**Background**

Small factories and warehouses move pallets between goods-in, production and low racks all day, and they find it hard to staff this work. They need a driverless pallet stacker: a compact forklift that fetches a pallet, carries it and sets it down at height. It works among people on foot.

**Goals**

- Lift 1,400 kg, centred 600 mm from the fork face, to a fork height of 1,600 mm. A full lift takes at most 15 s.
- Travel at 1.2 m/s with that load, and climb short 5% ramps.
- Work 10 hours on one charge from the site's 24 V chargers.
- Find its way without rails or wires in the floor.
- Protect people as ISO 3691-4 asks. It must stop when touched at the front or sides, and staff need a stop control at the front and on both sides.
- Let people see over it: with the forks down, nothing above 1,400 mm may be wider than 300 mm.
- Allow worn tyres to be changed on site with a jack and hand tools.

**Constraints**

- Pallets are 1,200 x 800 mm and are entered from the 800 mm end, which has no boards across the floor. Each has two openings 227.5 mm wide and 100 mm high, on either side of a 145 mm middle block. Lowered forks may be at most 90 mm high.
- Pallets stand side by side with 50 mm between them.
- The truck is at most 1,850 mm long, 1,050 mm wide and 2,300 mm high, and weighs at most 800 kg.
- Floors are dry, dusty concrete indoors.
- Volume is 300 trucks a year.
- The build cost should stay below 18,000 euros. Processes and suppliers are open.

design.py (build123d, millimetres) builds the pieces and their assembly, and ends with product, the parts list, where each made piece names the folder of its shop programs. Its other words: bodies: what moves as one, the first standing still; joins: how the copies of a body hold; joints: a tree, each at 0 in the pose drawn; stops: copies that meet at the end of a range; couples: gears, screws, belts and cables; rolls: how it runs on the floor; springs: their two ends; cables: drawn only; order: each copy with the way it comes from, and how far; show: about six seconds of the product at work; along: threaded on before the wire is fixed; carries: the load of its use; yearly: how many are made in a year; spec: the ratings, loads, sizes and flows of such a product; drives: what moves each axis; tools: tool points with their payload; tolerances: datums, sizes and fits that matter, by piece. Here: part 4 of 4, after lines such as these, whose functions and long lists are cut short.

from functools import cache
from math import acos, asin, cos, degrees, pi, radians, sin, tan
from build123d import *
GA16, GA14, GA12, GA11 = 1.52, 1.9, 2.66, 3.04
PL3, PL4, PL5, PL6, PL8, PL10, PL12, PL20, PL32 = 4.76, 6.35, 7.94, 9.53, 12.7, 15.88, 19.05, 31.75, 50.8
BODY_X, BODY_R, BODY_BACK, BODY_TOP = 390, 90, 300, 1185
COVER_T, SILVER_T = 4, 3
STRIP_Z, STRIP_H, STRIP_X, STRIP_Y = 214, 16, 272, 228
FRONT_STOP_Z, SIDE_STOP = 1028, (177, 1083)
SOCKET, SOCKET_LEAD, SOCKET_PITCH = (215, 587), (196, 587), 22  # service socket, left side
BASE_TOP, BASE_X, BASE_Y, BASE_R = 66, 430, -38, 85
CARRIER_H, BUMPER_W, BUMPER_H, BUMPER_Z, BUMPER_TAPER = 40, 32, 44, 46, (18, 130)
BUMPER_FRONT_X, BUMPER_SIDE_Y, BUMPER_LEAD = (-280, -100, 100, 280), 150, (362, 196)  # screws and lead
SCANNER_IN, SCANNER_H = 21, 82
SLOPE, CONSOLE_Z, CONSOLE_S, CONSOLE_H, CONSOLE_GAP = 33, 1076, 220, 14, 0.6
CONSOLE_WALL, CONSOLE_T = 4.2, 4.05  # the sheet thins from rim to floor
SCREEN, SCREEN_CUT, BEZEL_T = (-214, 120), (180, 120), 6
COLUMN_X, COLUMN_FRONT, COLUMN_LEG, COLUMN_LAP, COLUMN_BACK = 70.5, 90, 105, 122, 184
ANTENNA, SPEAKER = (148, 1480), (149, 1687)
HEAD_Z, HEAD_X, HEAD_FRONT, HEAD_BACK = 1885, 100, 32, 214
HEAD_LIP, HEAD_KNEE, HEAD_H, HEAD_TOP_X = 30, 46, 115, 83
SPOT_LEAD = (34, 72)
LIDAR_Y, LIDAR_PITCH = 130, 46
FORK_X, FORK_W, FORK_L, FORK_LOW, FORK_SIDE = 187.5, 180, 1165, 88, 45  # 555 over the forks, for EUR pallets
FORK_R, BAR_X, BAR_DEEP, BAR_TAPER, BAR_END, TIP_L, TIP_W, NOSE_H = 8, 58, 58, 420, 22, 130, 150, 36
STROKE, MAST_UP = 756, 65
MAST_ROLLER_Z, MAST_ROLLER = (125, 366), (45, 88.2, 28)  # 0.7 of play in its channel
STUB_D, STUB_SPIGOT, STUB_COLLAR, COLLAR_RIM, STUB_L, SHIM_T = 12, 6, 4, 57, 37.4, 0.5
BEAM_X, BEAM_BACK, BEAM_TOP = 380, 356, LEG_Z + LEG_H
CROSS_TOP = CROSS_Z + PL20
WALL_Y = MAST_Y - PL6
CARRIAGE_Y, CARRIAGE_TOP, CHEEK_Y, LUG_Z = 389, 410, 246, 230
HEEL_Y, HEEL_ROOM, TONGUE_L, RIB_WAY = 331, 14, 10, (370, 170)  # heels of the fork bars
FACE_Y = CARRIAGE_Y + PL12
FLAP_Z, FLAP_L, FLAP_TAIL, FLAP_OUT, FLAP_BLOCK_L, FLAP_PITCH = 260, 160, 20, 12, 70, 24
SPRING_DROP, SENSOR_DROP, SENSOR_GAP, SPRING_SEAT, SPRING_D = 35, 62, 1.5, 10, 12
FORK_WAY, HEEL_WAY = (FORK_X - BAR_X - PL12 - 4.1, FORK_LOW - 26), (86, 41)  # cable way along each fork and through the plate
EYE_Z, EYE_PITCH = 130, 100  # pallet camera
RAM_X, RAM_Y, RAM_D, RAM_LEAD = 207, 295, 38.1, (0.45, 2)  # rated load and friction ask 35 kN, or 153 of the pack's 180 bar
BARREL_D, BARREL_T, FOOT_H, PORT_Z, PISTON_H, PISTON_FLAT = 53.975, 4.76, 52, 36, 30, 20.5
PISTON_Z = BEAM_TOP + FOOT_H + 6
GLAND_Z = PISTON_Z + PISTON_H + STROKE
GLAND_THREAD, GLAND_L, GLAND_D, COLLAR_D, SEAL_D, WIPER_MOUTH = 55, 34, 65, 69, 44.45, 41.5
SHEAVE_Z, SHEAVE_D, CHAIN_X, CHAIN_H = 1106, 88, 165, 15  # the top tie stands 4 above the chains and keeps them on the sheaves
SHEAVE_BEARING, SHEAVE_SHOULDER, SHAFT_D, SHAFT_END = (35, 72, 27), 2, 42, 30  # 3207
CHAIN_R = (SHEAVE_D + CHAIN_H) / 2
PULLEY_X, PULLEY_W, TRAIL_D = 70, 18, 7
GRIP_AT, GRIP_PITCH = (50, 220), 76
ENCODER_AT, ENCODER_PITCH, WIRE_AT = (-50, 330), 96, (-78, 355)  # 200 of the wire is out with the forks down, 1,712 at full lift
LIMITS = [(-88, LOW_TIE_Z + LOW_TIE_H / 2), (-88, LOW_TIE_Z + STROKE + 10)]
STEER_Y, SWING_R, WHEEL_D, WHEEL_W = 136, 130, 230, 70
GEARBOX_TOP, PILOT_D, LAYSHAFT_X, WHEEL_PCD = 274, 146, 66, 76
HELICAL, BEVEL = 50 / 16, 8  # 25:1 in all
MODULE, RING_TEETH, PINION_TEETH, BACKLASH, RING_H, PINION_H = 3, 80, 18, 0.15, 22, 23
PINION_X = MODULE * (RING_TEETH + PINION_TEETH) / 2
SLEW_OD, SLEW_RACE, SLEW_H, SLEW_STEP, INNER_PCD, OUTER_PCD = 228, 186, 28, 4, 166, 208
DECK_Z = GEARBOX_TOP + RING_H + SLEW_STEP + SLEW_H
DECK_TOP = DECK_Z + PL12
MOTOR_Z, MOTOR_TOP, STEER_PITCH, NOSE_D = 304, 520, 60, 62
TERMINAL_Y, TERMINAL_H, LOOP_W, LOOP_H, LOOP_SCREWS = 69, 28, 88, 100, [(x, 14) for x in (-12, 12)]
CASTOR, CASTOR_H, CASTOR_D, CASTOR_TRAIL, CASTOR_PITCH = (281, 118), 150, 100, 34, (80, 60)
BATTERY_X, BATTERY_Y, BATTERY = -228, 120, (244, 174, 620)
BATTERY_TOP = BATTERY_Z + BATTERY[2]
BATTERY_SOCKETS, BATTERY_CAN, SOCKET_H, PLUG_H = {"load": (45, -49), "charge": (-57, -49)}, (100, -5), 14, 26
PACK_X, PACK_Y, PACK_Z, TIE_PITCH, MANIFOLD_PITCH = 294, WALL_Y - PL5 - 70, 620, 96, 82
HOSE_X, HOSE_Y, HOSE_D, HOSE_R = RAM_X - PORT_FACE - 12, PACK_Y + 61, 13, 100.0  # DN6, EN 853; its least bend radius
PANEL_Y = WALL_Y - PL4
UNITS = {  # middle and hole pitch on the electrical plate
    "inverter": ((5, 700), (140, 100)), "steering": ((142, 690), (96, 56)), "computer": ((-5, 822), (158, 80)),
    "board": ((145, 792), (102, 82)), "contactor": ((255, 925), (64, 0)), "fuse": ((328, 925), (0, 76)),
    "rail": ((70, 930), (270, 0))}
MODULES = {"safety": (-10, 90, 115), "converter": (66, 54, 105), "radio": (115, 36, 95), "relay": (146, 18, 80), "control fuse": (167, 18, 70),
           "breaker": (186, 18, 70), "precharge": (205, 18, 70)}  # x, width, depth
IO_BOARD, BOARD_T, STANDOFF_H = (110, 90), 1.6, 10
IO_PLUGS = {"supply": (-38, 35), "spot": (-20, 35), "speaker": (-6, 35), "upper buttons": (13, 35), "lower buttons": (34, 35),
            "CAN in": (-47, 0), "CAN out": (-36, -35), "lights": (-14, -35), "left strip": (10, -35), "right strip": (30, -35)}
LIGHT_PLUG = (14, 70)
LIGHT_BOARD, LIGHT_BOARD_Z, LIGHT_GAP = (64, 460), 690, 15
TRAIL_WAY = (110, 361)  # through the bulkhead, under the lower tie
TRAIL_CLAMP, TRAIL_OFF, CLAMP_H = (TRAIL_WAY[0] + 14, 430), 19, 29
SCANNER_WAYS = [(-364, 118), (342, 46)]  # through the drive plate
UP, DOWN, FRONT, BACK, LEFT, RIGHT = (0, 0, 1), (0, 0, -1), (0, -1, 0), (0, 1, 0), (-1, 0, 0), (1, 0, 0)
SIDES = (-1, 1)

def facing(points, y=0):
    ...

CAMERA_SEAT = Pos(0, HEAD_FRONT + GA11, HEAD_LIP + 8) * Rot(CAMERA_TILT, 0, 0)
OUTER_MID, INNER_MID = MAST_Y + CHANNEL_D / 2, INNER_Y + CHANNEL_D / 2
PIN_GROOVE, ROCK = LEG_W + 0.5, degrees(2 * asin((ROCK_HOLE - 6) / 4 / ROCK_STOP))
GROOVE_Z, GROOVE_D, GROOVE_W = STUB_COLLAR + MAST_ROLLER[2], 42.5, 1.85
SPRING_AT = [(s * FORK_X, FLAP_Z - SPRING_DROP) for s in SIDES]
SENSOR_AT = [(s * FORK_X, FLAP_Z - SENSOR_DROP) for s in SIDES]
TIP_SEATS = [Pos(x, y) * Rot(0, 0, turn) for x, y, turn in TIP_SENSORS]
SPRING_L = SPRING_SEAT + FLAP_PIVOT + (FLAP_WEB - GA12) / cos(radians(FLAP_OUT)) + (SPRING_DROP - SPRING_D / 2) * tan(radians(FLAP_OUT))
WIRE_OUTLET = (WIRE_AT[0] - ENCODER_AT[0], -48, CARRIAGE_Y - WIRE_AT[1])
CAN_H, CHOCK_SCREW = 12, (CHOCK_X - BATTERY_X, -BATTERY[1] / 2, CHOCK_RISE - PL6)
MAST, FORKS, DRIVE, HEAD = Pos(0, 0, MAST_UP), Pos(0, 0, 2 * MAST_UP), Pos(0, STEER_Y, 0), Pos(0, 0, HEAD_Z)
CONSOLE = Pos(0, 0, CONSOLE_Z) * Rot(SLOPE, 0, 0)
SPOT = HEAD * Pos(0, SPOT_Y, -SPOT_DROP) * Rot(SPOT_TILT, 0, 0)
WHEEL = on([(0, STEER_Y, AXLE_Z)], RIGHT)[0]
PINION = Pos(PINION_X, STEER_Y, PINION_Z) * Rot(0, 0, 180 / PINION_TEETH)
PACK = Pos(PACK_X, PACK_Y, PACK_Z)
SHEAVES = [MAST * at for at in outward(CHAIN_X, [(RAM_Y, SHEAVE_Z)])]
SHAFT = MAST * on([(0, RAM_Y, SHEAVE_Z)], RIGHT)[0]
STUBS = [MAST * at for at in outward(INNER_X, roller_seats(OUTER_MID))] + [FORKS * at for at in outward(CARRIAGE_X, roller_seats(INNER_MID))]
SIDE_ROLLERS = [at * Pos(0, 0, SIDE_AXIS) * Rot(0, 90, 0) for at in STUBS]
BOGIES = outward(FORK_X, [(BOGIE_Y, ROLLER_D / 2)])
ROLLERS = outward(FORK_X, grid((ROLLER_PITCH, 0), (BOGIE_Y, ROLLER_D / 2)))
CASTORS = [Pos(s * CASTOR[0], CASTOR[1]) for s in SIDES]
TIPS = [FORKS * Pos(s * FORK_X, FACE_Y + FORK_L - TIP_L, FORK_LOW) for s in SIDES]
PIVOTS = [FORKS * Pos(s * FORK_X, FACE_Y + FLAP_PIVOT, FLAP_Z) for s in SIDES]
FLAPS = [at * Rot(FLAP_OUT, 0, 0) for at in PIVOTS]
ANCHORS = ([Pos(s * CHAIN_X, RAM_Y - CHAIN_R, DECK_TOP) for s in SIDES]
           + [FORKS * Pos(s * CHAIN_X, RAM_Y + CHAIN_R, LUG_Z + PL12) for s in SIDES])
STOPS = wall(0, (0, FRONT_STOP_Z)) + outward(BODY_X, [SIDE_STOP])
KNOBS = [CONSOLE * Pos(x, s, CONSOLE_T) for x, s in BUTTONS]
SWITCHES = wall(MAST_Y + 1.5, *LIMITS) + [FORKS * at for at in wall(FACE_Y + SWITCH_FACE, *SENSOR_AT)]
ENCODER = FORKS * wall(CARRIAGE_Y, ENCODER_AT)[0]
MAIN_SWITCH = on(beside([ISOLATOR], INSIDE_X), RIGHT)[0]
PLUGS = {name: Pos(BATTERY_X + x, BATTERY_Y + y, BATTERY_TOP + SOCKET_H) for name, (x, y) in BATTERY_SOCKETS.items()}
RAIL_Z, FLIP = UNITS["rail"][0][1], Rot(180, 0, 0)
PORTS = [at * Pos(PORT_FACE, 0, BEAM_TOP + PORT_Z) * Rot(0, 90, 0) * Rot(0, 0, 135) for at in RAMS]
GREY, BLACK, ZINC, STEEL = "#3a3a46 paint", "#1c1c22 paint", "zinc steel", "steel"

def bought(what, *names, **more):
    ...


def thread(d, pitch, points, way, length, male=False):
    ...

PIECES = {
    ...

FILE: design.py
    **bought("ISO7380 M5x12", "Console screw", "Isolator screw"), **bought("ISO7380 M6x14", "Bogie stop screw"),
    **bought("ISO10642 M5x12", "Sensor plate screw"), **bought("ISO10642 M5x20", "Slide screw"), **bought("ISO10642 M8x20", "Manifold screw"), **bought("ISO10642 M12x140", "Ram bolt"),
    **bought("ISO4032 M12", "Anchor nut", "Anchor lock nut"), **bought("ISO4035 M12x1", "Switch lock nut"), **bought("ISO4035 M6", "Antenna nut"),
    **bought("ISO7040 M6", "Spot nut"), **bought("CLINCH M4", "Clinch nut"), **bought("CLINCH M5", "Spring locator"),
    **bought("ISO2338 6x24", "Cover pin", "Motor dowel"), **bought("ISO2338 8x24", "Slewing dowel"),
}
PIECES["Bulkhead"]["threads"] = thread(12, 1, facing(LIMITS), FRONT, PL6)
PIECES["Carriage plate"]["threads"] = thread(12, 1, facing(SENSOR_AT), BACK, PL12)
PIECES["Gland"]["threads"] = thread(GLAND_THREAD, 1.5, [(0, 0, 17)], DOWN, 13, True)
PIECES["Cylinder collar"]["threads"] = thread(GLAND_THREAD, 1.5, [(0, 0, 36)], DOWN, 17)


# ---------------------------------------------------------------- order of assembly
def each(name, last, first=1):
    return [f"{name}-{k}" for k in range(first, last + 1)]


def put(copies, way=None, travel=70, **more):
    return {"put": [copies] if isinstance(copies, str) else copies, **({"from": list(way), "travel": travel} if way else {}), **more}


def from_sides(name, count, first=1, sign=1, travel=70):
    """The first half of the copies comes from the left and the rest from the right; sign -1 brings both from the middle."""
    half = count // 2
    return [put(each(name, first + (k + 1) * half - 1, first + k * half), (sign * s, 0, 0), travel) for k, s in enumerate(SIDES)]


def group(name, steps, way=None, travel=70, **more):
    return [{"group": name, "steps": steps}, put("@" + name, way, travel, **more)]


def members(steps):
    return [c for step in steps for c in (members(step["steps"]) if "steps" in step else step["put"]) if c[0] != "@"]


OUT = [LEFT, RIGHT]
SLANT = (0, -sin(radians(SLOPE)), cos(radians(SLOPE)))
UNDER = tuple(-v for v in SLANT)
DIAGONAL = [(-0.707, -0.707, 0), (0.707, -0.707, 0)]

CHASSIS = [
    put("Cross beam-1"), put("Left leg-1", LEFT), put("Right leg-1", RIGHT), put(each("Roller cheek", 4), BACK), put(each("Leg nose", 2), BACK), put(each("Outer channel", 2), UP),
    put("Wheel guard-1", UP), put("Base plate-1", FRONT, 120), put("Bumper carrier-1", FRONT, 400), put("Bulkhead-1", FRONT, 300), put(each("Drive web", 2), UP),
    put(each("Castor plate", 2), UP, 200), put("Drive plate-1", FRONT, 320),
    *group("skirt", [put("Skirt-1"), put(each("Slot liner", 2), BACK)], FRONT, 400), put("Scanner hood-1", DIAGONAL[0]), put("Scanner hood-2", DIAGONAL[1]),
    put("Left side panel-1", LEFT), put("Right side panel-1", RIGHT), put("Top plate-1", UP), put(each("Eye block", 2), UP), put("Column seat-1", FRONT),
    put(each("Seat gusset", 2), FRONT, 150), put(each("Console lug", 2), SLANT)]


def load_roller(k):
    way, other = OUT[k > 2], OUT[k < 3]
    rings = [[f"Roller bearing {ring} ring-{n}" for ring in ("inner", "outer")] for n in (2 * k - 1, 2 * k)]
    steps = [put([f"Roller hub-{k}", f"Roller tyre-{k}"]), put(rings[0], other), put(f"Roller sleeve-{k}", way), put(rings[1], way)]
    return [put(f"Roller axle-{k}", way, 20), put(f"Roller spacer-{2 * k - 1}", way, 100), *group(f"load roller {k}", steps, way, 100), put(f"Roller spacer-{2 * k}", way, 20)]


def bogie(k):
    way, other = OUT[k - 1], OUT[2 - k]
    steps = [put(f"Rocker-{2 * k - 1}"), *load_roller(2 * k - 1), *load_roller(2 * k), put(f"Rocker-{2 * k}", way, 20)]
    return [*group(f"bogie {k}", steps, UP, 100), put(each("Bogie washer", 2 * k, 2 * k - 1), DOWN), put(f"Bogie pin-{k}", way, 120), put(f"Bogie circlip-{k}", other, 20),
            *from_sides("Bogie stop screw", 2, 2 * k - 1, travel=20)]


DRIVE_FIXED = ["Gearbox housing-1", *each("Output bearing", 2), "Traction motor stator-1", "Traction brake-1", "Traction encoder-1"]
DRIVE_STEPS = [
    put(DRIVE_FIXED + ["Gearbox output-1", "Gearbox layshaft-1", "Traction motor rotor-1"]), put(["Drive wheel-1", "Drive tyre-1"], LEFT, 180), put(each("Wheel bolt", 5), LEFT),
    put("Ring gear-1", UP, 350), put(["Slewing inner ring-1", "Slewing outer ring-1"], UP, 350), put(each("Ring gear bolt", 6), UP, 320),
    put("Steering stop pin-1", UP, 320)]
LOOP_PARTS = ["Loop bracket-1", *each("Loop bracket screw", 2)]
STEERING = [put(["Steering motor-1", "Steering shaft-1"]), put("Steering pinion-1", DOWN), put("Pinion washer-1", DOWN), put("Pinion screw-1", DOWN)]
RUNNING_GEAR = [
    put("Cable bush-1", FRONT, 30), put(["Hose bush-1", *each("Cable bush", 3, 2)], UP, 30), put("Small cable bush-1", LEFT, 20),
    put("Base grommet-1", DOWN), put("Guard plug-1", BACK), put("Bumper-1", FRONT, 400), put(each("Bumper screw", 4), BACK, 20), *from_sides("Bumper screw", 2, 5, -1, 20),
    put(each("Cover pin", 2), UP), put(each("Motor dowel", 2), UP), put(each("Slewing dowel", 2), DOWN, 340),
    put("Cable clamp-1", FRONT, 250), put("Cable clamp screw-1", FRONT, 250), *bogie(1), *bogie(2),
    *[put([f"Castor {part}-{k}" for part in ("flange", "fork", "wheel")], DOWN, 160) for k in (1, 2)], put(each("Castor bolt", 8), DOWN, 130),
    *group("drive unit", DRIVE_STEPS, DOWN, 620),
    put("Slewing bolt-2", path=[[0, 0, 300], [0, 200, 0]]), put(["Slewing bolt-1", *each("Slewing bolt", 6, 3)], path=[[0, 0, 300], [0, -260, 0]]),
    *group("steering motor", STEERING, UP, 100), put(each("Steering motor screw", 4), UP, 260), put(LOOP_PARTS[0], FRONT), put(LOOP_PARTS[1:], FRONT)]


def mast_rollers(first):
    ways = [(k, OUT[k - first > 1]) for k in range(first, first + 4)]
    return ([put([f"Mast roller inner ring-{k}", f"Mast roller-{k}"], way) for k, way in ways] + from_sides("Stub circlip", 4, first) + from_sides("Holder shim", 4, first)
            + [put([f"Side roller holder-{k}", f"Side roller-{k}"], way) for k, way in ways])


CARRIAGE = [
    put("Carriage plate-1"), put(each("Fork bar", 2), DOWN, 400), put(each("Carriage cheek", 2), DOWN, 400), put(each("Chain lug", 2), FRONT), *from_sides("Roller stub", 4, 5),
    put(each("Fork", 2), path=[[0, 40, 0], [0, 0, 70]]), put(each("Fork tip", 2), BACK), put(each("Fork nose", 2), DOWN), *mast_rollers(5),
    put(each("Flap block", 2), BACK), put(each("Flap block screw", 4), FRONT), *from_sides("Small cable bush", 2, 2, travel=20), put(each("Small cable bush", 5, 4), FRONT, 20),
    put(each("Sensor plate", 2), DOWN), put(each("Sensor plate screw", 4), UP), put(each("Tip sensor", 6), DOWN), put(each("Tip sensor screw", 12), DOWN),
    *[step for k in (3, 4) for step in group(f"anchor {k}", [put(f"Chain anchor-{k}"), put(f"Anchor lock nut-{k}", DOWN)], UP)], put(each("Anchor nut", 4, 3), DOWN, 25),
    put(each("Pallet switch", 2), FRONT), put(each("Switch lock nut", 4, 3), FRONT), put(each("Flap spring", 2), BACK),
    *[step for k in (1, 2) for step in group(f"flap {k}", [put(f"Pallet flap-{k}"), put(f"Spring locator-{k}", tuple(FLAPS[0].y_axis.direction * -1), 20)], BACK)],
    *from_sides("Flap pivot screw", 2, 1, travel=30), *from_sides("Flap pivot screw", 2, 3, travel=30),
    put(["Pallet camera-1", "Carriage junction box-1", "Height encoder-1"], FRONT), put(each("Carriage screw", 4) + each("Height encoder screw", 2), FRONT)]
INNER_MAST = [put("Top tie-1"), put(["Left inner channel-1", "Right inner channel-1"], DOWN), put("Lower tie-1", FRONT), *from_sides("Roller stub", 4), *mast_rollers(1)]


def sheave(k):
    rings = [f"Sheave bearing {ring} ring-{k}" for ring in ("inner", "outer")]
    return [*group(f"sheave {k}", [put(f"Sheave-{k}"), put(rings, OUT[2 - k])], OUT[k - 1], 120), put(f"Sheave shim-{k}", OUT[k - 1], 80), put(f"Ram head-{k}", OUT[k - 1], 80)]


CROSSHEAD = [put("Sheave shaft-1"), put("Pulley circlip-1", RIGHT, 170), put("Cable pulley-1", RIGHT, 170), put("Pulley circlip-2", RIGHT, 170), *sheave(1), *sheave(2)]


def cylinder(k):
    ram = [put(f"Ram-{k}"), put(f"Guide piston-{k}", DOWN), put(f"Piston bolt-{k}", DOWN)]
    gland = [put(f"Gland-{k}"), put(f"Rod seal-{k}", DOWN), put(f"Wiper-{k}", UP), put(f"Gland O-ring-{k}", DOWN)]
    steps = [put(f"Cylinder foot-{k}"), put(f"Cylinder barrel-{k}", UP), put(f"Cylinder collar-{k}", UP), *group(f"ram {k}", ram, UP, 800),
             *group(f"gland {k}", gland, UP, 260), put(("Port fitting-1", "Port tee-1")[k - 1], OUT[2 - k]),
             put(f"Bleed washer-{k}", OUT[2 - k], 20), put(f"Bleed screw-{k}", OUT[2 - k], 20)]
    return group(f"cylinder {k}", steps, DOWN, 1200)


MAST_STEPS = [*INNER_MAST, *group("carriage", CARRIAGE, DOWN, 500), *group("crosshead", CROSSHEAD, BACK, 120), *cylinder(1), *cylinder(2), put(each("Ram bolt", 2), UP, 160)]
LIFT = [
    *[step for k in (1, 2) for step in group(f"anchor {k}", [put(f"Chain anchor-{k}"), put(f"Anchor lock nut-{k}", DOWN)], UP)], put(each("Anchor nut", 2), DOWN, 25),
    put(["Wire end-1", "Cable tensioner-1"], UP), put(each("Tensioner screw", 2), UP, 220), *group("mast", MAST_STEPS, UP, 1250), put(each("Cylinder foot bolt", 2), DOWN),
    put(each("Proximity switch", 2), FRONT), put(each("Switch lock nut", 2), FRONT), put(each("Lifting eye", 2), UP),
    *group("power pack", [put(["Pump manifold-1", "Pump motor-1", "Oil tank-1"]), put(each("Pack tie screw", 4), UP, 260),
                          put("Pack plate-1", BACK), put(each("Manifold screw", 2), BACK)], FRONT, 250),
    put(each("Pack plate bolt", 4), FRONT, 160)]
RAIL_UNITS = ["Safety controller-1", "Converter-1", "Radio-1", "Holding relay-1", "Control fuse-1", "Steering breaker-1", "Precharge relay-1"]
CONTROLS = [
    put("Electrical plate-1"), put(["Traction inverter-1", "Steering drive-1", "Computer-1", "Main contactor-1", "Main fuse-1", "DIN rail-1"], FRONT),
    put(each("Unit screw", 16), FRONT), put(each("Rail screw", 2), FRONT), *[put(module, LEFT, 320) for module in RAIL_UNITS[::-1]],
    put(each("Board pillar", 4), FRONT), put("IO board-1", FRONT), put(each("IO board screw", 4), FRONT)]
TILT = tuple(CAMERA_SEAT.z_axis.direction)
COLUMN = [
    put("Column foot-1"), put("Column-1", UP), put("Head base-1", UP), *from_sides("Clinch nut", 6, sign=-1, travel=20),
    *from_sides("Antenna", 2), *from_sides("Antenna nut", 2, sign=-1, travel=20), put("Speaker-1", RIGHT, 30),
    put("Column cover-1", FRONT), *from_sides("Column cover screw", 6), put("Spot bracket-1", DOWN), put("Spot bracket screw-1", DOWN), put("Spot nut-1", UP), put("Head grommet-1", DOWN),
    *group("camera", [put("Camera bracket-1"), put(each("Clinch nut", 9, 7), BACK, 15), put("Obstacle camera-1", TILT), put(each("Camera screw", 2), tuple(-v for v in TILT), 20)], UP, 130), put(each("Lip screw", 3), FRONT),
    *group("hood", [put("Head hood-1"), put(each("Clinch nut", 13, 10), UP, 15), put("Navigation lidar-1", UP), put(each("Lidar screw", 4), DOWN, 130)], UP, 130),
    put(each("Hood screw", 4), DOWN)]
COVER = [
    put("Front cover-1"), put("Left corner cover-1", DIAGONAL[0]), put("Right corner cover-1", DIAGONAL[1]), put(["Light bar-1", "Lamp lens-1", "Name plate-1"], FRONT),
    put(each("Bonded pillar", 8) + each("Cover bracket", 4) + each("Cover hook", 2), BACK), put("Light board-1", BACK), put(each("Light board screw", 8), BACK),
    put("Stop collar-1", FRONT), put("Emergency stop button-1", FRONT), put("Ring nut-1", BACK)]
PANEL = [
    put("Console-1"), put(["Touchscreen-1", "Screen glass-1"], SLANT), put(each("Screen screw", 4), SLANT), put(each("Screen washer", 4), UNDER), put(each("Screen nut", 4), UNDER),
    put(["Horn button-1", "Reset button-1", "Start button-1", "Key switch-1", *each("Selector", 2)], SLANT), put(each("Ring nut", 9, 4), UNDER)]
FITTING_OUT = [
    *group("electrical plate", CONTROLS, FRONT, 250), put(each("Electrical plate screw", 6), FRONT, 150),
    *group("column", COLUMN, FRONT, 250), put(each("Column bolt", 4), UP, 40),
    put(["Spot light-1", "Spot lens-1"], tuple(SPOT.y_axis.direction * -1), 100), put("Spot pivot bolt-1", LEFT), put("Spot nut-2", RIGHT),
    put("Safety scanner-1", DIAGONAL[0], 120), put("Safety scanner-2", DIAGONAL[1], 120), put(each("Scanner screw", 6), UP, 20),
    *[step for k in (1, 2) for step in group(f"corner light {k}", [put(f"Corner light-{k}"), put(f"LED strip-{k}", tuple(-v for v in DIAGONAL[k - 1]))], DIAGONAL[k - 1])],
    put(["Charging block-1", *each("Charging strip", 2)], LEFT), put("Service socket-1", LEFT), put(each("Charging block screw", 2) + each("Socket screw", 2), LEFT),
    *from_sides("Stop collar", 2, 2), *from_sides("Emergency stop button", 2, 2), *from_sides("Ring nut", 2, 2, -1, 50),
    put("Battery isolator-1", LEFT, 50), put(each("Isolator screw", 2), RIGHT), put(each("Battery slide", 2), UP), put(each("Slide screw", 4), UP),
    put("Battery-1", FRONT, 260), put("Battery chock-1", FRONT), put(each("Chock screw", 2), UP, 30), put("Chock screw-3", FRONT),
    put("Battery clamp-1", UP, 40), put(each("Clamp screw", 2), FRONT), put(each("Battery screw", 2), UP, 30), put(each("Battery plug", 2), UP, 20),
    *group("front cover", COVER, path=[[0, 0, 12], [0, -160, 0]]), put(each("Cover screw", 4), UP, 160),
    *group("console", PANEL, SLANT, 120), put(each("Console washer", 4), SLANT, 30), put(each("Console screw", 4), SLANT, 30)]


# ---------------------------------------------------------------- bodies, joins and joints
NAMES = ("left", "right")
TURNING = {
    "drive wheel": ["Gearbox output-1", "Drive wheel-1", "Drive tyre-1", *each("Wheel bolt", 5)], "layshaft": ["Gearbox layshaft-1"], "rotor": ["Traction motor rotor-1"],
    "steering pinion": ["Steering shaft-1", "Steering pinion-1", "Pinion washer-1", "Pinion screw-1"], "cable pulley": ["Cable pulley-1"],
    **{f"load roller {k}": [f"Roller hub-{k}", f"Roller tyre-{k}", *each("Roller bearing outer ring", 2 * k, 2 * k - 1)] for k in range(1, 5)},
    **{f"{name.lower()} {k}": [f"{name}-{k}"] for name in ("Mast roller", "Side roller") for k in range(1, 9)},
    **{f"{side} bogie": [c for name, n in {"Rocker": 2, "Roller axle": 2, "Roller sleeve": 2, "Roller spacer": 4, "Roller bearing inner ring": 4}.items()
                         for c in each(name, n * k, n * k - n + 1)] for k, side in enumerate(NAMES, 1)},
    **{f"{side} {body}": [f"{piece}-{k}" for piece in pieces] for k, side in enumerate(NAMES, 1) for body, pieces in
       {"castor": ["Castor fork"], "castor wheel": ["Castor wheel"], "sheave": ["Sheave", "Sheave bearing outer ring"], "flap": ["Pallet flap", "Spring locator"]}.items()}}


def without_turning(copies):
    return [c for c in copies if not any(c in body for body in TURNING.values())]


BODIES = {
    "chassis": members(CHASSIS),
    "drive unit": DRIVE_FIXED + LOOP_PARTS + ["Ring gear-1", "Slewing inner ring-1", "Steering stop pin-1", *each("Ring gear bolt", 6)],
    "inner mast": without_turning(members(INNER_MAST + CROSSHEAD)) + [c for name in ("Ram", "Guide piston", "Piston bolt", "Ram bolt") for c in each(name, 2)],
    "carriage": without_turning(members(CARRIAGE)),
    **TURNING}


def joined(how, to, *copies):
    return [[c, to, how] for c in copies]


def paired(how, name, to, count, per=1):
    """Each copy of one piece with the copy of another that it sits on."""
    return [[f"{name}-{k + 1}", f"{to}-{k // per + 1}", how] for k in range(count)]


LEGS = ["Left leg-1", "Right leg-1"]
SIDE_PANELS = ["Left side panel-1", "Right side panel-1"]
INNER_CHANNELS = ["Left inner channel-1", "Right inner channel-1"]
JOINS = [  # welds are MAG fillets and butts; screws that clamp only metal are set with medium-strength thread lock
    *joined("weld", "Cross beam-1", *LEGS, "Wheel guard-1", "Base plate-1"), *paired("weld", "Roller cheek", "Leg nose", 4, 2),
    *[j for k, leg in enumerate(LEGS, 1) for j in joined("weld", leg, f"Outer channel-{k}", "Base plate-1", *each("Roller cheek", 2 * k, 2 * k - 1))],
    *joined("weld", "Base plate-1", "Bumper carrier-1", "Bulkhead-1", "Skirt-1", *each("Drive web", 2)),
    *joined("weld", "Bulkhead-1", *each("Outer channel", 2), *each("Drive web", 2), *each("Castor plate", 2), "Drive plate-1", *SIDE_PANELS, "Top plate-1", "Column seat-1", *each("Seat gusset", 2)),
    *paired("weld", "Castor plate", "Drive web", 2), *paired("weld", "Eye block", "Outer channel", 2),
    *joined("weld", "Drive plate-1", *each("Drive web", 2), "Wheel guard-1", *SIDE_PANELS),
    *joined("weld", "Skirt-1", *each("Scanner hood", 2), *each("Slot liner", 2), *SIDE_PANELS), *joined("weld", "Column seat-1", *each("Seat gusset", 2)),
    *[j for k, panel in enumerate(SIDE_PANELS, 1) for j in joined("weld", panel, f"Console lug-{k}", "Top plate-1", f"Eye block-{k}")],
    *[j for k, rail in enumerate(INNER_CHANNELS, 1) for j in joined("weld", rail, "Top tie-1", "Lower tie-1", *each("Roller stub", 2 * k, 2 * k - 1))],
    *joined("weld", "Carriage plate-1", *each("Carriage cheek", 2), *each("Chain lug", 2), *each("Fork", 2), *each("Fork bar", 2)),
    *[j for k in (1, 2) for j in joined("weld", f"Carriage cheek-{k}", *each("Roller stub", 2 * k + 4, 2 * k + 3))],
    *paired("weld", "Fork bar", "Fork", 2), *paired("weld", "Carriage cheek", "Fork", 2),
    *paired("weld", "Fork tip", "Fork", 2), *paired("weld", "Fork nose", "Fork tip", 2), *paired("weld", "Fork nose", "Fork", 2),
    *paired("weld", "Cylinder barrel", "Cylinder foot", 2), *paired("weld", "Cylinder collar", "Cylinder barrel", 2),
    *joined("weld", "Column-1", "Column foot-1", "Head base-1"),
    *joined("press", "Battery-1", *each("Battery plug", 2)), *paired("press", "Roller bearing outer ring", "Roller hub", 8, 2),
    *paired("press", "Mast roller inner ring", "Roller stub", 8), *paired("press", "Side roller holder", "Roller stub", 8), *paired("press", "Sheave bearing outer ring", "Sheave", 2),
    *joined("press", "Sheave shaft-1", *each("Sheave bearing inner ring", 2)), *joined("press", "Drive plate-1", *each("Cover pin", 2), *each("Motor dowel", 2), *each("Slewing dowel", 2)),
    *joined("press", "Slewing inner ring-1", "Steering stop pin-1"), *joined("clamp", "DIN rail-1", *RAIL_UNITS),
    *joined("press", "Bulkhead-1", "Cable bush-1"), *joined("press", "Drive plate-1", *each("Cable bush", 3, 2), "Hose bush-1"), *joined("press", "Bumper carrier-1", "Small cable bush-1"),
    *[[f"Small cable bush-{k + 1}", f"Fork bar-{k}", "press"] for k in (1, 2)], *joined("press", "Carriage plate-1", *each("Small cable bush", 5, 4)),
    # self-clinching nuts hold by the sheet that flows into their undercut, not by interference
    *paired("press", "Spring locator", "Pallet flap", 2), *joined("press", "Column-1", *each("Clinch nut", 6)),
    *joined("press", "Camera bracket-1", *each("Clinch nut", 9, 7)), *joined("press", "Head hood-1", *each("Clinch nut", 13, 10)),
    *joined("glue", "Front cover-1", "Left corner cover-1", "Right corner cover-1", "Light bar-1", "Lamp lens-1", "Name plate-1",
            *each("Bonded pillar", 8), *each("Cover bracket", 4), *each("Cover hook", 2)),
    *joined("glue", "Skirt-1", *each("Corner light", 2)), *paired("glue", "LED strip", "Corner light", 2), *joined("glue", "Column-1", "Speaker-1")]


def hinge(name, parent, place, axis=RIGHT, moves=None, **more):
    return {"name": name, "type": "hinge", "on": parent, "moves": moves or name, "at": list(place.position), "axis": list(axis), **more}


def slide(name, parent, moves, place):
    return {"name": name, "type": "slide", "on": parent, "moves": moves, "at": list(place), "axis": list(UP), "range": [-MAST_UP, STROKE - MAST_UP]}


JOINTS = [
    hinge("steering", "chassis", DRIVE * Pos(0, 0, DECK_Z - SLEW_H / 2), UP, "drive unit", range=[-90, 90]),
    hinge("traction", "drive unit", WHEEL, moves="drive wheel"),
    slide("lift", "chassis", "inner mast", (RAM_X, RAM_Y, GLAND_Z)),
    slide("carriage", "inner mast", "carriage", (0, INNER_MID, sum(MAST_ROLLER_Z) / 2 + 2 * MAST_UP)),
    hinge("layshaft", "drive unit", DRIVE * Pos(LAYSHAFT_X, 0, 220), UP), hinge("rotor", "drive unit", DRIVE * Pos(0, 0, MOTOR_TOP - 8), UP),
    hinge("steering pinion", "chassis", PINION * Pos(0, 0, 60), UP), hinge("cable pulley", "inner mast", SHAFT * Pos(0, 0, PULLEY_X)),
    *[hinge(f"{side} bogie", "chassis", at, range=[-ROCK, ROCK]) for side, at in zip(NAMES, BOGIES)],
    *[hinge(f"load roller {k}", f"{NAMES[k > 2]} bogie", at) for k, at in enumerate(ROLLERS, 1)],
    *[hinge(f"mast roller {k}", "inner mast" if k < 5 else "carriage", at * Pos(0, 0, STUB_COLLAR + MAST_ROLLER[2] / 2)) for k, at in enumerate(STUBS, 1)],
    *[hinge(f"side roller {k}", "inner mast" if k < 5 else "carriage", at, BACK) for k, at in enumerate(SIDE_ROLLERS, 1)],
    *[joint for k, side in enumerate(NAMES) for joint in (
        hinge(f"{side} castor", "chassis", CASTORS[k] * Pos(0, 0, 132), UP), hinge(f"{side} castor wheel", f"{side} castor", CASTORS[k] * Pos(0, CASTOR_TRAIL, CASTOR_D / 2)),
        hinge(f"{side} sheave", "inner mast", SHEAVES[k]), hinge(f"{side} flap", "carriage", PIVOTS[k], range=[-FLAP_OUT, 0]))]]
COUPLES = [
    {"follows": "steering pinion", "drive": "steering", "ratio": -RING_TEETH / PINION_TEETH, "between": ["Steering pinion-1", "Ring gear-1"]},
    {"follows": "layshaft", "drive": "traction", "ratio": BEVEL, "between": ["Gearbox layshaft-1", "Gearbox output-1"], "unit": True},
    {"follows": "rotor", "drive": "layshaft", "ratio": -HELICAL, "between": ["Traction motor rotor-1", "Gearbox layshaft-1"], "unit": True},
    {"follows": "carriage", "drive": "lift", "ratio": 1, "cable": True}]
END_STOPS = [
    {"joint": "lift", "at": -MAST_UP, "between": ["Guide piston-1", "Cylinder foot-1"]},
    {"joint": "lift", "at": STROKE - MAST_UP, "between": ["Guide piston-1", "Gland-1"]},
    *[{"joint": f"{side} flap", "at": at, "between": [f"Pallet flap-{k}", "Carriage plate-1"]} for k, side in enumerate(NAMES, 1) for at in (0, -FLAP_OUT)],
    *[{"joint": f"{side} bogie", "at": s * ROCK, "between": [f"Rocker-{2 * k}", f"Bogie stop screw-{3 * k - 2}"]} for k, side in enumerate(NAMES, 1) for s in SIDES]]
SPRINGS = [{"copy": f"Flap spring-{k}", "from": ["carriage", [x, FACE_Y - SPRING_SEAT, z + 2 * MAST_UP]],
            "to": [f"{side} flap", [x, FACE_Y - SPRING_SEAT + SPRING_L, z + 2 * MAST_UP]]} for k, (side, (x, z)) in enumerate(zip(NAMES, SPRING_AT), 1)]


# ---------------------------------------------------------------- chains, hoses and cables
def to(**changes):
    """The next corner of a route: the last one, with these coordinates changed."""
    return changes


def changed(point, changes):
    return Vector(*[changes.get(name, value) for name, value in zip("xyz", Vector(point))])


def into(end, **changes):
    """The last corner of a route, and its end."""
    return changed(end, changes), end


def cable(d, finish, *course):
    """Straight runs with round bends; a body's name or a radius holds for the corners after it."""
    body, radius, corners = "chassis", 3.3 * d, []
    for item in course:
        if isinstance(item, str):
            body = item
        elif isinstance(item, float):
            radius = item
        else:
            corners.append((body, changed(corners[-1][1], item) if isinstance(item, dict) else Vector(item), radius))
    ways = [(b[1] - a[1]).normalized() for a, b in zip(corners, corners[1:])]
    through = [(*corners[0][:2], ways[0])]
    for (body, corner, radius), a, b in zip(corners[1:], ways, ways[1:]):
        back = radius * tan(radians(a.get_angle(b)) / 2)
        through += [stop for stop in ((body, corner - a * back, a), (body, corner + b * back, b)) if (stop[1] - through[-1][1]).length > 0.5]
    through.append((*corners[-1][:2], ways[-1]))
    return {"d": d, "finish": finish, "through": [[body, [round(v, 2) for v in point], [round(v, 3) for v in way]] for body, point, way in through]}


def at_unit(name, x, z, depth):
    return Vector(UNITS[name][0][0] + x, PANEL_Y - depth, UNITS[name][0][1] + z)


def at_module(name, x, y, end):
    """A terminal on top (1) or underneath (-1)."""
    return Vector(MODULES[name][0] + x, y, RAIL_Z + 42 * end)


def at_plug(name, x, pole):
    """Where a lead leaves a battery plug: on its left (-1) or right (1), in front (-1) or behind (1)."""
    return at(PLUGS[name], 22 * x, 14 * pole, PLUG_H / 2)


def slack_loop(x):
    """From the bracket on the steered motor, a free arch 240 long whose ends stay 80 to 95 apart at any steering angle."""
    return (x, STEER_Y - 62, MOTOR_TOP + LOOP_H + 12), "chassis", (x, 40, 665), (x, 40, 720), (x, 112, 720)


def at_board(plug):
    return at_unit("board", *IO_PLUGS[plug], STANDOFF_H + BOARD_T)


def at(place, x=0, y=0, z=0):
    return (place * Pos(x, y, z)).position


def over_shaft(x):
    """Up to the crosshead and over it."""
    z = SHEAVE_Z + MAST_UP + CHAIN_R
    return "inner mast", CHAIN_R, (x, RAM_Y - CHAIN_R, z), (x, RAM_Y + CHAIN_R, z), "carriage"

def down_column(x, y, z):
    return (x, y, HEAD_Z + 20), (x, y, z)


RED, BLUE, LEAD, DATA, YELLOW = "#b02020 rubber", "#2040a0 rubber", "black rubber", "#30804a rubber", "#d8b820 rubber"
PORT_HIGH, TRAIL_Y, BOX = BEAM_TOP + PORT_Z, RAM_Y - CHAIN_R, FORKS * Pos(GRIP_AT[0], CARRIAGE_Y - 16, GRIP_AT[1])
TEE, BOW = at(PORTS[1], 24, 0, 12), 20
LIFT_LINES = [
    *[cable(CHAIN_H, "blackened steel", at(fixed, z=46), *over_shaft(fixed.position.X), at(moving, z=46)) for fixed, moving in zip(ANCHORS, ANCHORS[2:])],
    cable(HOSE_D, LEAD, HOSE_R, (HOSE_X, HOSE_Y, PACK_Z - 30), to(z=PORT_HIGH + RAM_Y - HOSE_Y), TEE),
    cable(HOSE_D, LEAD, HOSE_R, at(PORTS[1], z=38), to(x=88), to(x=20, z=PORT_HIGH + BOW), to(x=-20), to(x=-88, z=PORT_HIGH), at(PORTS[0], z=38)),
    cable(1, STEEL, (*WIRE_AT, CROSS_TOP + 14), "carriage", at(ENCODER, *WIRE_OUTLET))]
B_MINUS = at_unit("inverter", 20, 36, 56)
POWER = [
    cable(13, RED, at_plug("load", 1, -1), to(x=230), at(MAIN_SWITCH, 0, 14, -62)),
    cable(13, RED, at(MAIN_SWITCH, 0, -14, -57), at_unit("fuse", 0, 28, 66)),
    cable(13, RED, at_unit("fuse", -6, -22, 66), at_unit("contactor", 6, -22, 66)),
    cable(13, RED, at_unit("contactor", 0, 22, 70), to(y=85), to(x=205, z=736), *into(at_unit("inverter", 44, 36, 56), y=85)),
    cable(13, LEAD, at_plug("load", 1, 1), to(x=-80), to(z=742), *into(B_MINUS, y=85)),
    cable(10, RED, at_unit("inverter", 44, 0, 56), to(y=110), to(x=200), to(z=874), *into(at(PACK, -22, -25, 220), z=874)),
    cable(10, LEAD, at_unit("inverter", 20, 0, 56), to(y=100), to(x=70, y=66), to(x=208), to(z=876), to(x=270), *into(at(PACK, 22, -25, 220), z=876)),
    *[cable(8, BLUE, "drive unit", at(DRIVE, 14 * k, -62, MOTOR_TOP + TERMINAL_H), *slack_loop(14 * k), at_unit("inverter", 20 * k - 5, -36, 56)) for k in (-1, 0, 1)],
    cable(7, RED, at_unit("contactor", 0, 28, 64), to(z=1014), *into(at_module("breaker", 0, 172, 1), z=1014)),
    cable(7, RED, at_module("breaker", 0, 160, -1), to(z=862), to(x=216, y=132, z=800), to(z=714), *into(at_unit("steering", 24, 24, 44), y=132)),
    cable(7, LEAD, B_MINUS + Vector(4, 0, -5), to(x=50, y=138, z=718), to(x=96), to(x=124, y=126), *into(at_unit("steering", 8, 24, 44), y=126)),
    cable(8, BLUE, (PINION_X, STEER_Y - 44, DECK_TOP + 185), to(y=62), *into(at_unit("steering", 5, -24, 44), y=62)),
    cable(8, RED, (-378, 170, 478), to(z=600), to(y=100, z=700), to(z=at_plug("charge", -1, 1).Z), at_plug("charge", -1, 1)),
    cable(8, LEAD, (-378, 166, 438), to(y=134), to(z=580), to(y=78, z=660), to(z=at_plug("charge", -1, -1).Z), at_plug("charge", -1, -1)),
    cable(3, RED, at_unit("contactor", -6, -22, 66), to(x=232), to(z=872), *into(at_module("precharge", 0, 156, -1), z=872)),
    cable(3, RED, at_module("precharge", 0, 156, 1), to(z=986), to(x=232, y=138), *into(at_unit("contactor", -6, 22, 66), x=232))]
JUMPERS = [(("control fuse", 0), ("relay", 0), 184), (("relay", 0), ("converter", 10), 174), (("converter", 20), ("radio", -6), 184), (("converter", -22), ("safety", 30), 122)]
CONTROL = [
    cable(4, RED, at_unit("fuse", -6, 22, 66), to(x=300), to(z=1024), *into(at_module("control fuse", 0, 160, 1), z=1024)),
    cable(4, LEAD, B_MINUS + Vector(0, 0, 6), to(y=138, z=770), to(x=58, z=800), at_module("converter", -8, 138, -1)),
    *[cable(3, RED, at_module(*a, y, 1), to(z=983), *into(at_module(*b, y, 1), z=983)) for a, b, y in JUMPERS],
    cable(5, RED, at_module("converter", -14, 128, -1), *into(at_unit("computer", 57, 40, 54), y=128)),
    cable(4, RED, at_module("converter", 18, 136, -1), to(z=827), *into(at_board("supply"), y=164)),
    cable(3, YELLOW, at_unit("contactor", 0, 38, 10), to(z=983), *into(at_module("safety", 38, 196, 1), z=983)),
    cable(3, YELLOW, at_module("precharge", 0, 190, 1), to(z=983), *into(at_module("safety", 30, 190, 1), z=983)),
    cable(4, YELLOW, at_unit("inverter", -15, 42, 58), to(y=120), at_module("safety", 0, 120, -1)),
    cable(5, DATA, at_unit("inverter", -31, 42, 58), to(y=128), *into(at_unit("computer", -21, -40, 54), y=128)),
    cable(5, DATA, at_unit("computer", 72, -30, 36), *into(at_board("CAN in"), y=PANEL_Y - 36)),
    cable(5, DATA, at_board("CAN out"), to(y=140), *into(at_unit("steering", -30, 24, 44), y=140)),
    cable(5, DATA, at_module("radio", -7, PANEL_Y - 42, -1), to(z=862), at_unit("computer", 72, 40, 42)),
    cable(5, DATA, at_module("safety", -16, 128, -1), *into(at_unit("computer", -21, 40, 54), y=128)),
    cable(4, DATA, (BATTERY_X + BATTERY_CAN[0], BATTERY_Y + BATTERY_CAN[1], BATTERY_TOP + CAN_H), to(z=1008), to(x=-88), to(z=782), *into(at_unit("computer", -62, -40, 54), y=130)),
    cable(5, DATA, (-BODY_X, *SOCKET_LEAD), to(x=-362), to(z=900), to(y=148, z=986), to(x=-97), to(y=166, z=850), at_unit("computer", -72, 28, 40)),
    cable(4, LEAD, at(PACK, 2, -88), to(x=104), to(z=756), to(x=-14, y=115), *into(at_unit("inverter", -19, 30, 58), y=115))]
ENCODER_LEAD = at(DRIVE, 0, -36, MOTOR_TOP + 69)
FEEDBACK = [
    cable(5, DATA, "drive unit", ENCODER_LEAD, to(x=-28, y=STEER_Y - 62), *slack_loop(-28), at_unit("inverter", -33, 30, 58)),
    cable(5, YELLOW, "drive unit", ENCODER_LEAD, to(x=28, y=STEER_Y - 62), *slack_loop(28)[:3], (28, 52, 790), (-2, 111, 856), at_module("safety", 8, 111, -1)),
    cable(5, LEAD, "drive unit", at(DRIVE, -30, -46, MOTOR_TOP + 32), to(x=-40, y=STEER_Y - 62), *slack_loop(-40), at_unit("inverter", -46, 30, 58)),
    cable(5, DATA, (PINION_X, STEER_Y - 27, DECK_TOP + 222), to(y=88), *into(at_unit("steering", 26, -24, 44), y=88)),
    cable(5, YELLOW, (PINION_X, STEER_Y - 27, DECK_TOP + 230), to(y=74), to(x=96, z=640), to(z=790), to(x=30, y=111, z=862), at_module("safety", 40, 111, -1)),
    cable(4, YELLOW, at(PACK, -22, -92, 22), to(y=24), to(x=190), to(y=56, z=780), to(x=-20, y=111, z=830), at_module("safety", -10, 111, -1)),
    cable(4, YELLOW, at(SWITCHES[0], z=55), to(y=150), to(x=-97, z=600), to(y=112, z=790), to(x=-46, z=830), at_module("safety", -36, 112, -1)),
    cable(4, YELLOW, at(SWITCHES[1], z=55), to(y=142), to(z=1085), to(x=-156), to(z=996), *into(at_module("safety", -14, 142, 1), z=996))]
GUARDS = [
    cable(5, YELLOW, (SCANNER_WAYS[0][0], SCANNER_IN + 32, 138), to(y=SCANNER_WAYS[0][1] - 3), to(z=998), *into(at_module("safety", -38, SCANNER_WAYS[0][1] - 3, 1), z=998)),
    cable(5, YELLOW, (360, SCANNER_IN + 32, 138), to(y=90), to(z=230), to(x=346, y=46, z=290), to(z=850), to(x=22), to(y=118), at_module("safety", 32, 118, -1)),
    cable(4, YELLOW, (BASE_X + PL3, BUMPER_LEAD[1], BUMPER_Z), to(x=BUMPER_LEAD[0]), to(z=200), to(x=338, y=46, z=270), to(z=838), to(x=8), to(y=118), at_module("safety", 18, 118, -1)),
    cable(5, YELLOW, at(STOPS[2], z=-36), to(x=330), to(y=140, z=1056), to(y=28), to(x=200), to(x=170, z=FRONT_STOP_Z), to(x=9)),
    cable(5, YELLOW, at(STOPS[0], z=-36), to(y=48), to(y=80, z=995), to(y=116), at_module("safety", 10, 116, 1)),
    cable(5, YELLOW, at(STOPS[1], z=-36), to(x=-330), to(y=130, z=998), *into(at_module("safety", -26, 130, 1), z=998))]
LAMPS = [
    cable(4, LEAD, (PL3 + 3 - BODY_X, SCANNER_WAYS[0][1] + 4, STRIP_Z), to(x=SCANNER_WAYS[0][0]), to(z=990), to(x=-74), to(y=70, z=900), to(z=800), *into(at_board("left strip"), y=70)),
    cable(4, LEAD, (STRIP_X + 14, PL3 + 3, STRIP_Z), to(y=41), to(x=342), to(z=440), to(x=175), *into(at_board("right strip"), y=41)),
    cable(5, LEAD, (LIGHT_PLUG[0], COVER_T + LIGHT_GAP + BOARD_T, LIGHT_BOARD_Z + LIGHT_PLUG[1]), to(y=52), *into(at_board("lights"), y=52)),
    cable(4, LEAD, at(SPOT, 27.5, -24, -4), (*SPOT_LEAD, HEAD_Z - 18), to(z=HEAD_Z + 20), *down_column(10, 124, 1012), to(x=44, y=84), to(z=900), to(x=125, z=860), *into(at_board("spot"), y=84)),
    cable(4, LEAD, (GA11 - COLUMN_X + 30, *SPEAKER), to(x=-12, y=134), to(z=1012), to(x=26, y=82, z=1000), to(z=880), to(x=110, y=74, z=812), *into(at_board("speaker"), y=110))]
HEAD_LINES = [
    cable(6, DATA, (0, LIDAR_Y, HEAD_Z + HEAD_H), to(z=1100), to(y=136, z=996), *into(at_module("radio", -10, 136, 1), z=996)),
    cable(6, DATA, at(HEAD * CAMERA_SEAT, 14, 64, 25), at(HEAD * CAMERA_SEAT, 14, 110, 25), *down_column(14, 146, 996), *into(at_module("radio", 2, 146, 1), z=996)),
    *[cable(3, LEAD, (s * (COLUMN_X - 10), *ANTENNA), to(x=s * 30), to(x=s * 6, y=158 - 3 * s), to(z=992), *into(at_module("radio", 10, 158 - 3 * s, 1), z=992)) for s in SIDES]]
CONSOLE_LINES = [
    cable(6, DATA, at(CONSOLE, *SCREEN, CONSOLE_T - 32), at(CONSOLE, *SCREEN, -60), (-170, 130, 1020), to(x=-72), *into(at_unit("computer", -67, 40, 54), y=130)),
    *[cable(3, LEAD, at(KNOBS[k], 9, 0, -32), at(KNOBS[k + 1], -9, 0, -32)) for k in (0, 1, 3)],
    cable(4, LEAD, at(KNOBS[0], z=-38), at(KNOBS[0], z=-60), (190, 122, 1020), to(z=880), *into(at_board("upper buttons"), y=122)),
    cable(4, LEAD, at(KNOBS[3], z=-38), at(KNOBS[3], z=-56), (182, 98, 1030), to(z=860), *into(at_board("lower buttons"), y=134)),
    *[cable(4, YELLOW, at(KNOBS[k], z=-38), at(KNOBS[k], z=-54), (200, y, 1030), to(x=100, z=1020), to(y=y - 20, z=984), *into(at_module("safety", 38, y - 20, 1), z=984))
      for k, y in ((1, 122), (2, 130))],
    cable(3, YELLOW, at(KNOBS[4], z=-38), at(KNOBS[4], z=-60), to(y=128, z=1005), *into(at_module("safety", 38, 128, 1), z=1005)),
    cable(4, RED, at(KNOBS[5], z=-38), at(KNOBS[5], z=-60), (260, 156, 1000), *into(at_module("relay", 0, 156, 1), z=1000))]


def fork_lines(k, side):
    """To a fork's pallet switch and to the three sensors in its tip."""
    sensors, up = [TIPS[k] * Pos(0, 0, -2 * PL4 - 8.5) * seat for seat in TIP_SEATS], 2 * MAST_UP
    return [cable(3, LEAD, "carriage", at(SWITCHES[2 + k], z=55), to(y=CARRIAGE_Y - 26), to(x=side * 172), to(x=side * 146, y=RIB_WAY[0], z=RIB_WAY[1] + up),
                  to(x=side * 98), *into(at(BOX, side * 28, -6, 5), x=side * 98)),
            cable(4, LEAD, "carriage", at(BOX, side * 28, 1, -5), to(x=side * 102), to(x=side * HEEL_WAY[0], z=100 + up), to(z=HEEL_WAY[1] + up), to(y=FACE_Y + 10),
                  to(x=side * FORK_WAY[0], y=FACE_Y + 40, z=HEEL_WAY[1] - 4 + up), to(y=FACE_Y + 90, z=FORK_WAY[1] + up),
                  to(y=FACE_Y + FORK_L - TIP_L), at(sensors[0], 0, -50), at(sensors[0], 0, -18)),
            *[cable(3, LEAD, "carriage", at(sensors[0], 7 * s, -4), at(sensor, -7 * s, -12)) for s, sensor in zip(SIDES, sensors[1:])]]


TRAIL_RISE = (TRAIL_WAY[0], WALL_Y - TRAIL_OFF, 500)
CARRIAGE_LINES = [
    cable(TRAIL_D, LEAD, at_unit("computer", 63, -40, 54), to(y=122), to(x=84, z=730), to(x=100, y=160, z=610), TRAIL_RISE, to(z=TRAIL_WAY[1]), to(y=TRAIL_Y + 4), to(z=400),
          to(x=130, z=440), to(x=PULLEY_X, y=TRAIL_Y, z=490), *over_shaft(PULLEY_X), at(BOX, PULLEY_X - GRIP_AT[0], -1.5, 12)),
    cable(5, YELLOW, TRAIL_RISE, (94, 156, 610), (76, 116, 720), (76, 110, 770), (-32, 111, 812), at_module("safety", -22, 111, -1)),
    cable(5, DATA, "carriage", at(ENCODER, 38, 0, 16), *into(at(BOX, -20, 0, 12), z=at(ENCODER).Z)),
    cable(5, DATA, "carriage", at(BOX, -20, 0, -12), to(z=EYE_Z + 17 + 2 * MAST_UP)),
    *[line for k, side in enumerate(SIDES) for line in fork_lines(k, side)]]

CABLES = LIFT_LINES + POWER + CONTROL + FEEDBACK + GUARDS + LAMPS + HEAD_LINES + CONSOLE_LINES + CARRIAGE_LINES

LOAD_CENTRE = [FORK_X, FACE_Y + 600, FORK_LOW + 2 * MAST_UP]


def seats(points, size="JS6"):
    """Bearing seats, held closely to the size as drawn."""
    return {"general": "ISO 2768-mK", "features": [{"at": point, "size": size, "ra": 0.8} for point in points]}


product = {
    "name": "Autonomous forklift pallet stacker",
    "yearly": 300,
    "pieces": PIECES,
    "bodies": BODIES,
    "joins": JOINS,
    "joints": JOINTS,
    "couples": COUPLES,
    "stops": END_STOPS,
    "springs": SPRINGS,
    "drives": [
        {"joint": "traction", "by": ["Traction motor stator-1", "Traction motor rotor-1"], "rated": 115, "peak": 330, "speed": 750, "brake": True},
        {"joint": "steering", "by": ["Steering motor-1", "Steering shaft-1"], "rated": 200, "peak": 480, "speed": 75},
        {"joint": "lift", "by": ["Cylinder barrel-1", "Ram-1"], "rated": 37000, "peak": 41000, "speed": 60, "brake": True}],  # both cylinders together, held by the check valve
    "tools": [{"on": "Fork-2", "at": LOAD_CENTRE, "payload_kg": 1400}],  # the load's centre lies midway between the forks
    "carries": [{"on": each("Fork", 2), "newtons": 13730}],
    "rolls": {"along": list(FRONT), "driven_by": "traction",
              "wheels": [["traction", "Drive tyre-1"], *[[f"load roller {k}", f"Roller tyre-{k}"] for k in range(1, 5)],
                         *[[f"{side} castor wheel", f"Castor wheel-{k}"] for k, side in enumerate(NAMES, 1)]]},
    # Rails
    #   24 V, 240 A lasting and 450 A peak: battery (180 Ah, its own 400 A fuse), plug, isolator, 300 A main fuse, main contactor, traction inverter, in 50 mm2;
    #     the steering drive takes 50 A from the contactor through its breaker, in 10 mm2. Both return by the inverter's minus stud and the plug.
    #     The precharge relay bridges the contactor through 10 ohm for a second before each closing.
    #     The charging strips reach the battery's second plug and its 125 A fuse in 16 mm2, 100 A; the BMS keeps them dead off the charger.
    #   24 V, 10 A: from ahead of the main fuse to control fuse, holding relay (key switch) and converter; returns to the inverter's minus stud.
    #   24 V isolated, 10 A: converter to computer, safety controller, radio and IO board, in two-core cable.
    #   3.3 V: made on the IO board, for its processor and CAN.
    # Motors, brake and coils
    #   traction motor: inverter, three fine-stranded phases of 16 mm2 in the slack loop, 200 A peak (POWER)
    #   pump motor: the inverter's DC output, two leads of 25 mm2, 135 A at rated load and 200 A peak (POWER)
    #   steering motor: steering drive, three cores of 4 mm2, 50 A peak (POWER)
    #   traction brake: the inverter's brake output, 1.3 A, in the slack loop (FEEDBACK)
    #   lowering valve: the inverter's valve output, 1.5 A; contactor coil and precharge relay: the safety controller's outputs, two in series, 0.8 A (CONTROL)
    # Encoders and sensors
    #   traction encoder: inverter and safety controller; steering encoder: steering drive and safety controller (FEEDBACK). From them the safety controller
    #     picks the scanners' fields, and holds the truck to 0.3 m/s forks first or with the forks above 300.
    #   mast down, last 40 mm of lift, and the pack's pressure sensor: safety controller (FEEDBACK). It shuts the lowering valve when the pressure falls
    #     below the empty carriage's or the forks stand still, so the chains can't run slack.
    #   two scanners, bumper, three stop buttons: safety controller, two channels each (GUARDS). It drops the contactor and the inverter's enable,
    #     so the brake falls in and the lowering valve shuts.
    #   lidar, obstacle camera and antennas: radio and switch, which also feeds them, up the column (HEAD_LINES)
    #   height encoder, six tip sensors, two pallet switches, pallet camera: junction box, then the trailing cable, which its tensioner keeps taut, to the computer;
    #     the cores of the height encoder and the tip sensors branch off to the safety controller (CARRIAGE_LINES)
    # Lamps and controls
    #   light board, corner strips, spot and voice alarm: the IO board's 24 V outputs (LAMPS)
    #   reset button and mode selector: safety controller; their second contacts and the other buttons: the IO board's inputs;
    #     the start button's lamp: a signal output of the safety controller, 24 V 20 mA, in two-core cable; touchscreen: computer; key switch: holding relay (CONSOLE_LINES)
    #   CAN joins battery, inverter, computer, IO board and steering drive; the service socket goes to the computer (CONTROL). There is no fan.
    # Each lead ends in a keyed plug or a lug and is tied down every 200 mm; small plugs, lugs and ties are left undrawn
    "cables": CABLES,
    "order": CHASSIS + RUNNING_GEAR + LIFT + FITTING_OUT,
    "show": [
        {"light": True, "move": {"lift": -MAST_UP, "steering": 60}, "seconds": 1},
        {"move": {"steering": -45}, "seconds": 0.8},
        {"move": {"steering": 0}, "seconds": 0.5},
        {"move": {"traction": -300}, "seconds": 1.2},
        {"move": {"left flap": -FLAP_OUT, "right flap": -FLAP_OUT}, "seconds": 0.2},
        {"move": {"lift": STROKE - MAST_UP}, "seconds": 2},
        {"move": {"lift": 0}, "seconds": 1.4},
        {"move": {"traction": 0}, "seconds": 1.2}],
    "tolerances": {
        "Sheave": seats([[0, 0, 0]]),
        "Roller stub": seats([[MAST_ROLLER[0] / 2, 0, GROOVE_Z - 8]], "js6"), "Sheave shaft": seats(([SHEAVE_BEARING[0] / 2, 0, s * CHAIN_X] for s in SIDES), "js6")},
    "spec": {"grams": 680000, "size": [934, 1648, 2065], "volts": 24, "run_hours": 10,
             "loads": [{"in": barrel, "bar": 180} for barrel in each("Cylinder barrel", 2)],
             "flows": [{"of": "hydraulic oil", "bar": 180, "in": list(at(PORTS[1], 22, 0, 12)), "out": list(at(PORTS[1], z=36)), "bore": 5},
                       {"of": "hydraulic oil", "bar": 180, "in": list(at(PORTS[0], z=36)), "out": [-RAM_X, RAM_Y, PISTON_Z + MAST_UP / 2], "bore": 5}]},
}
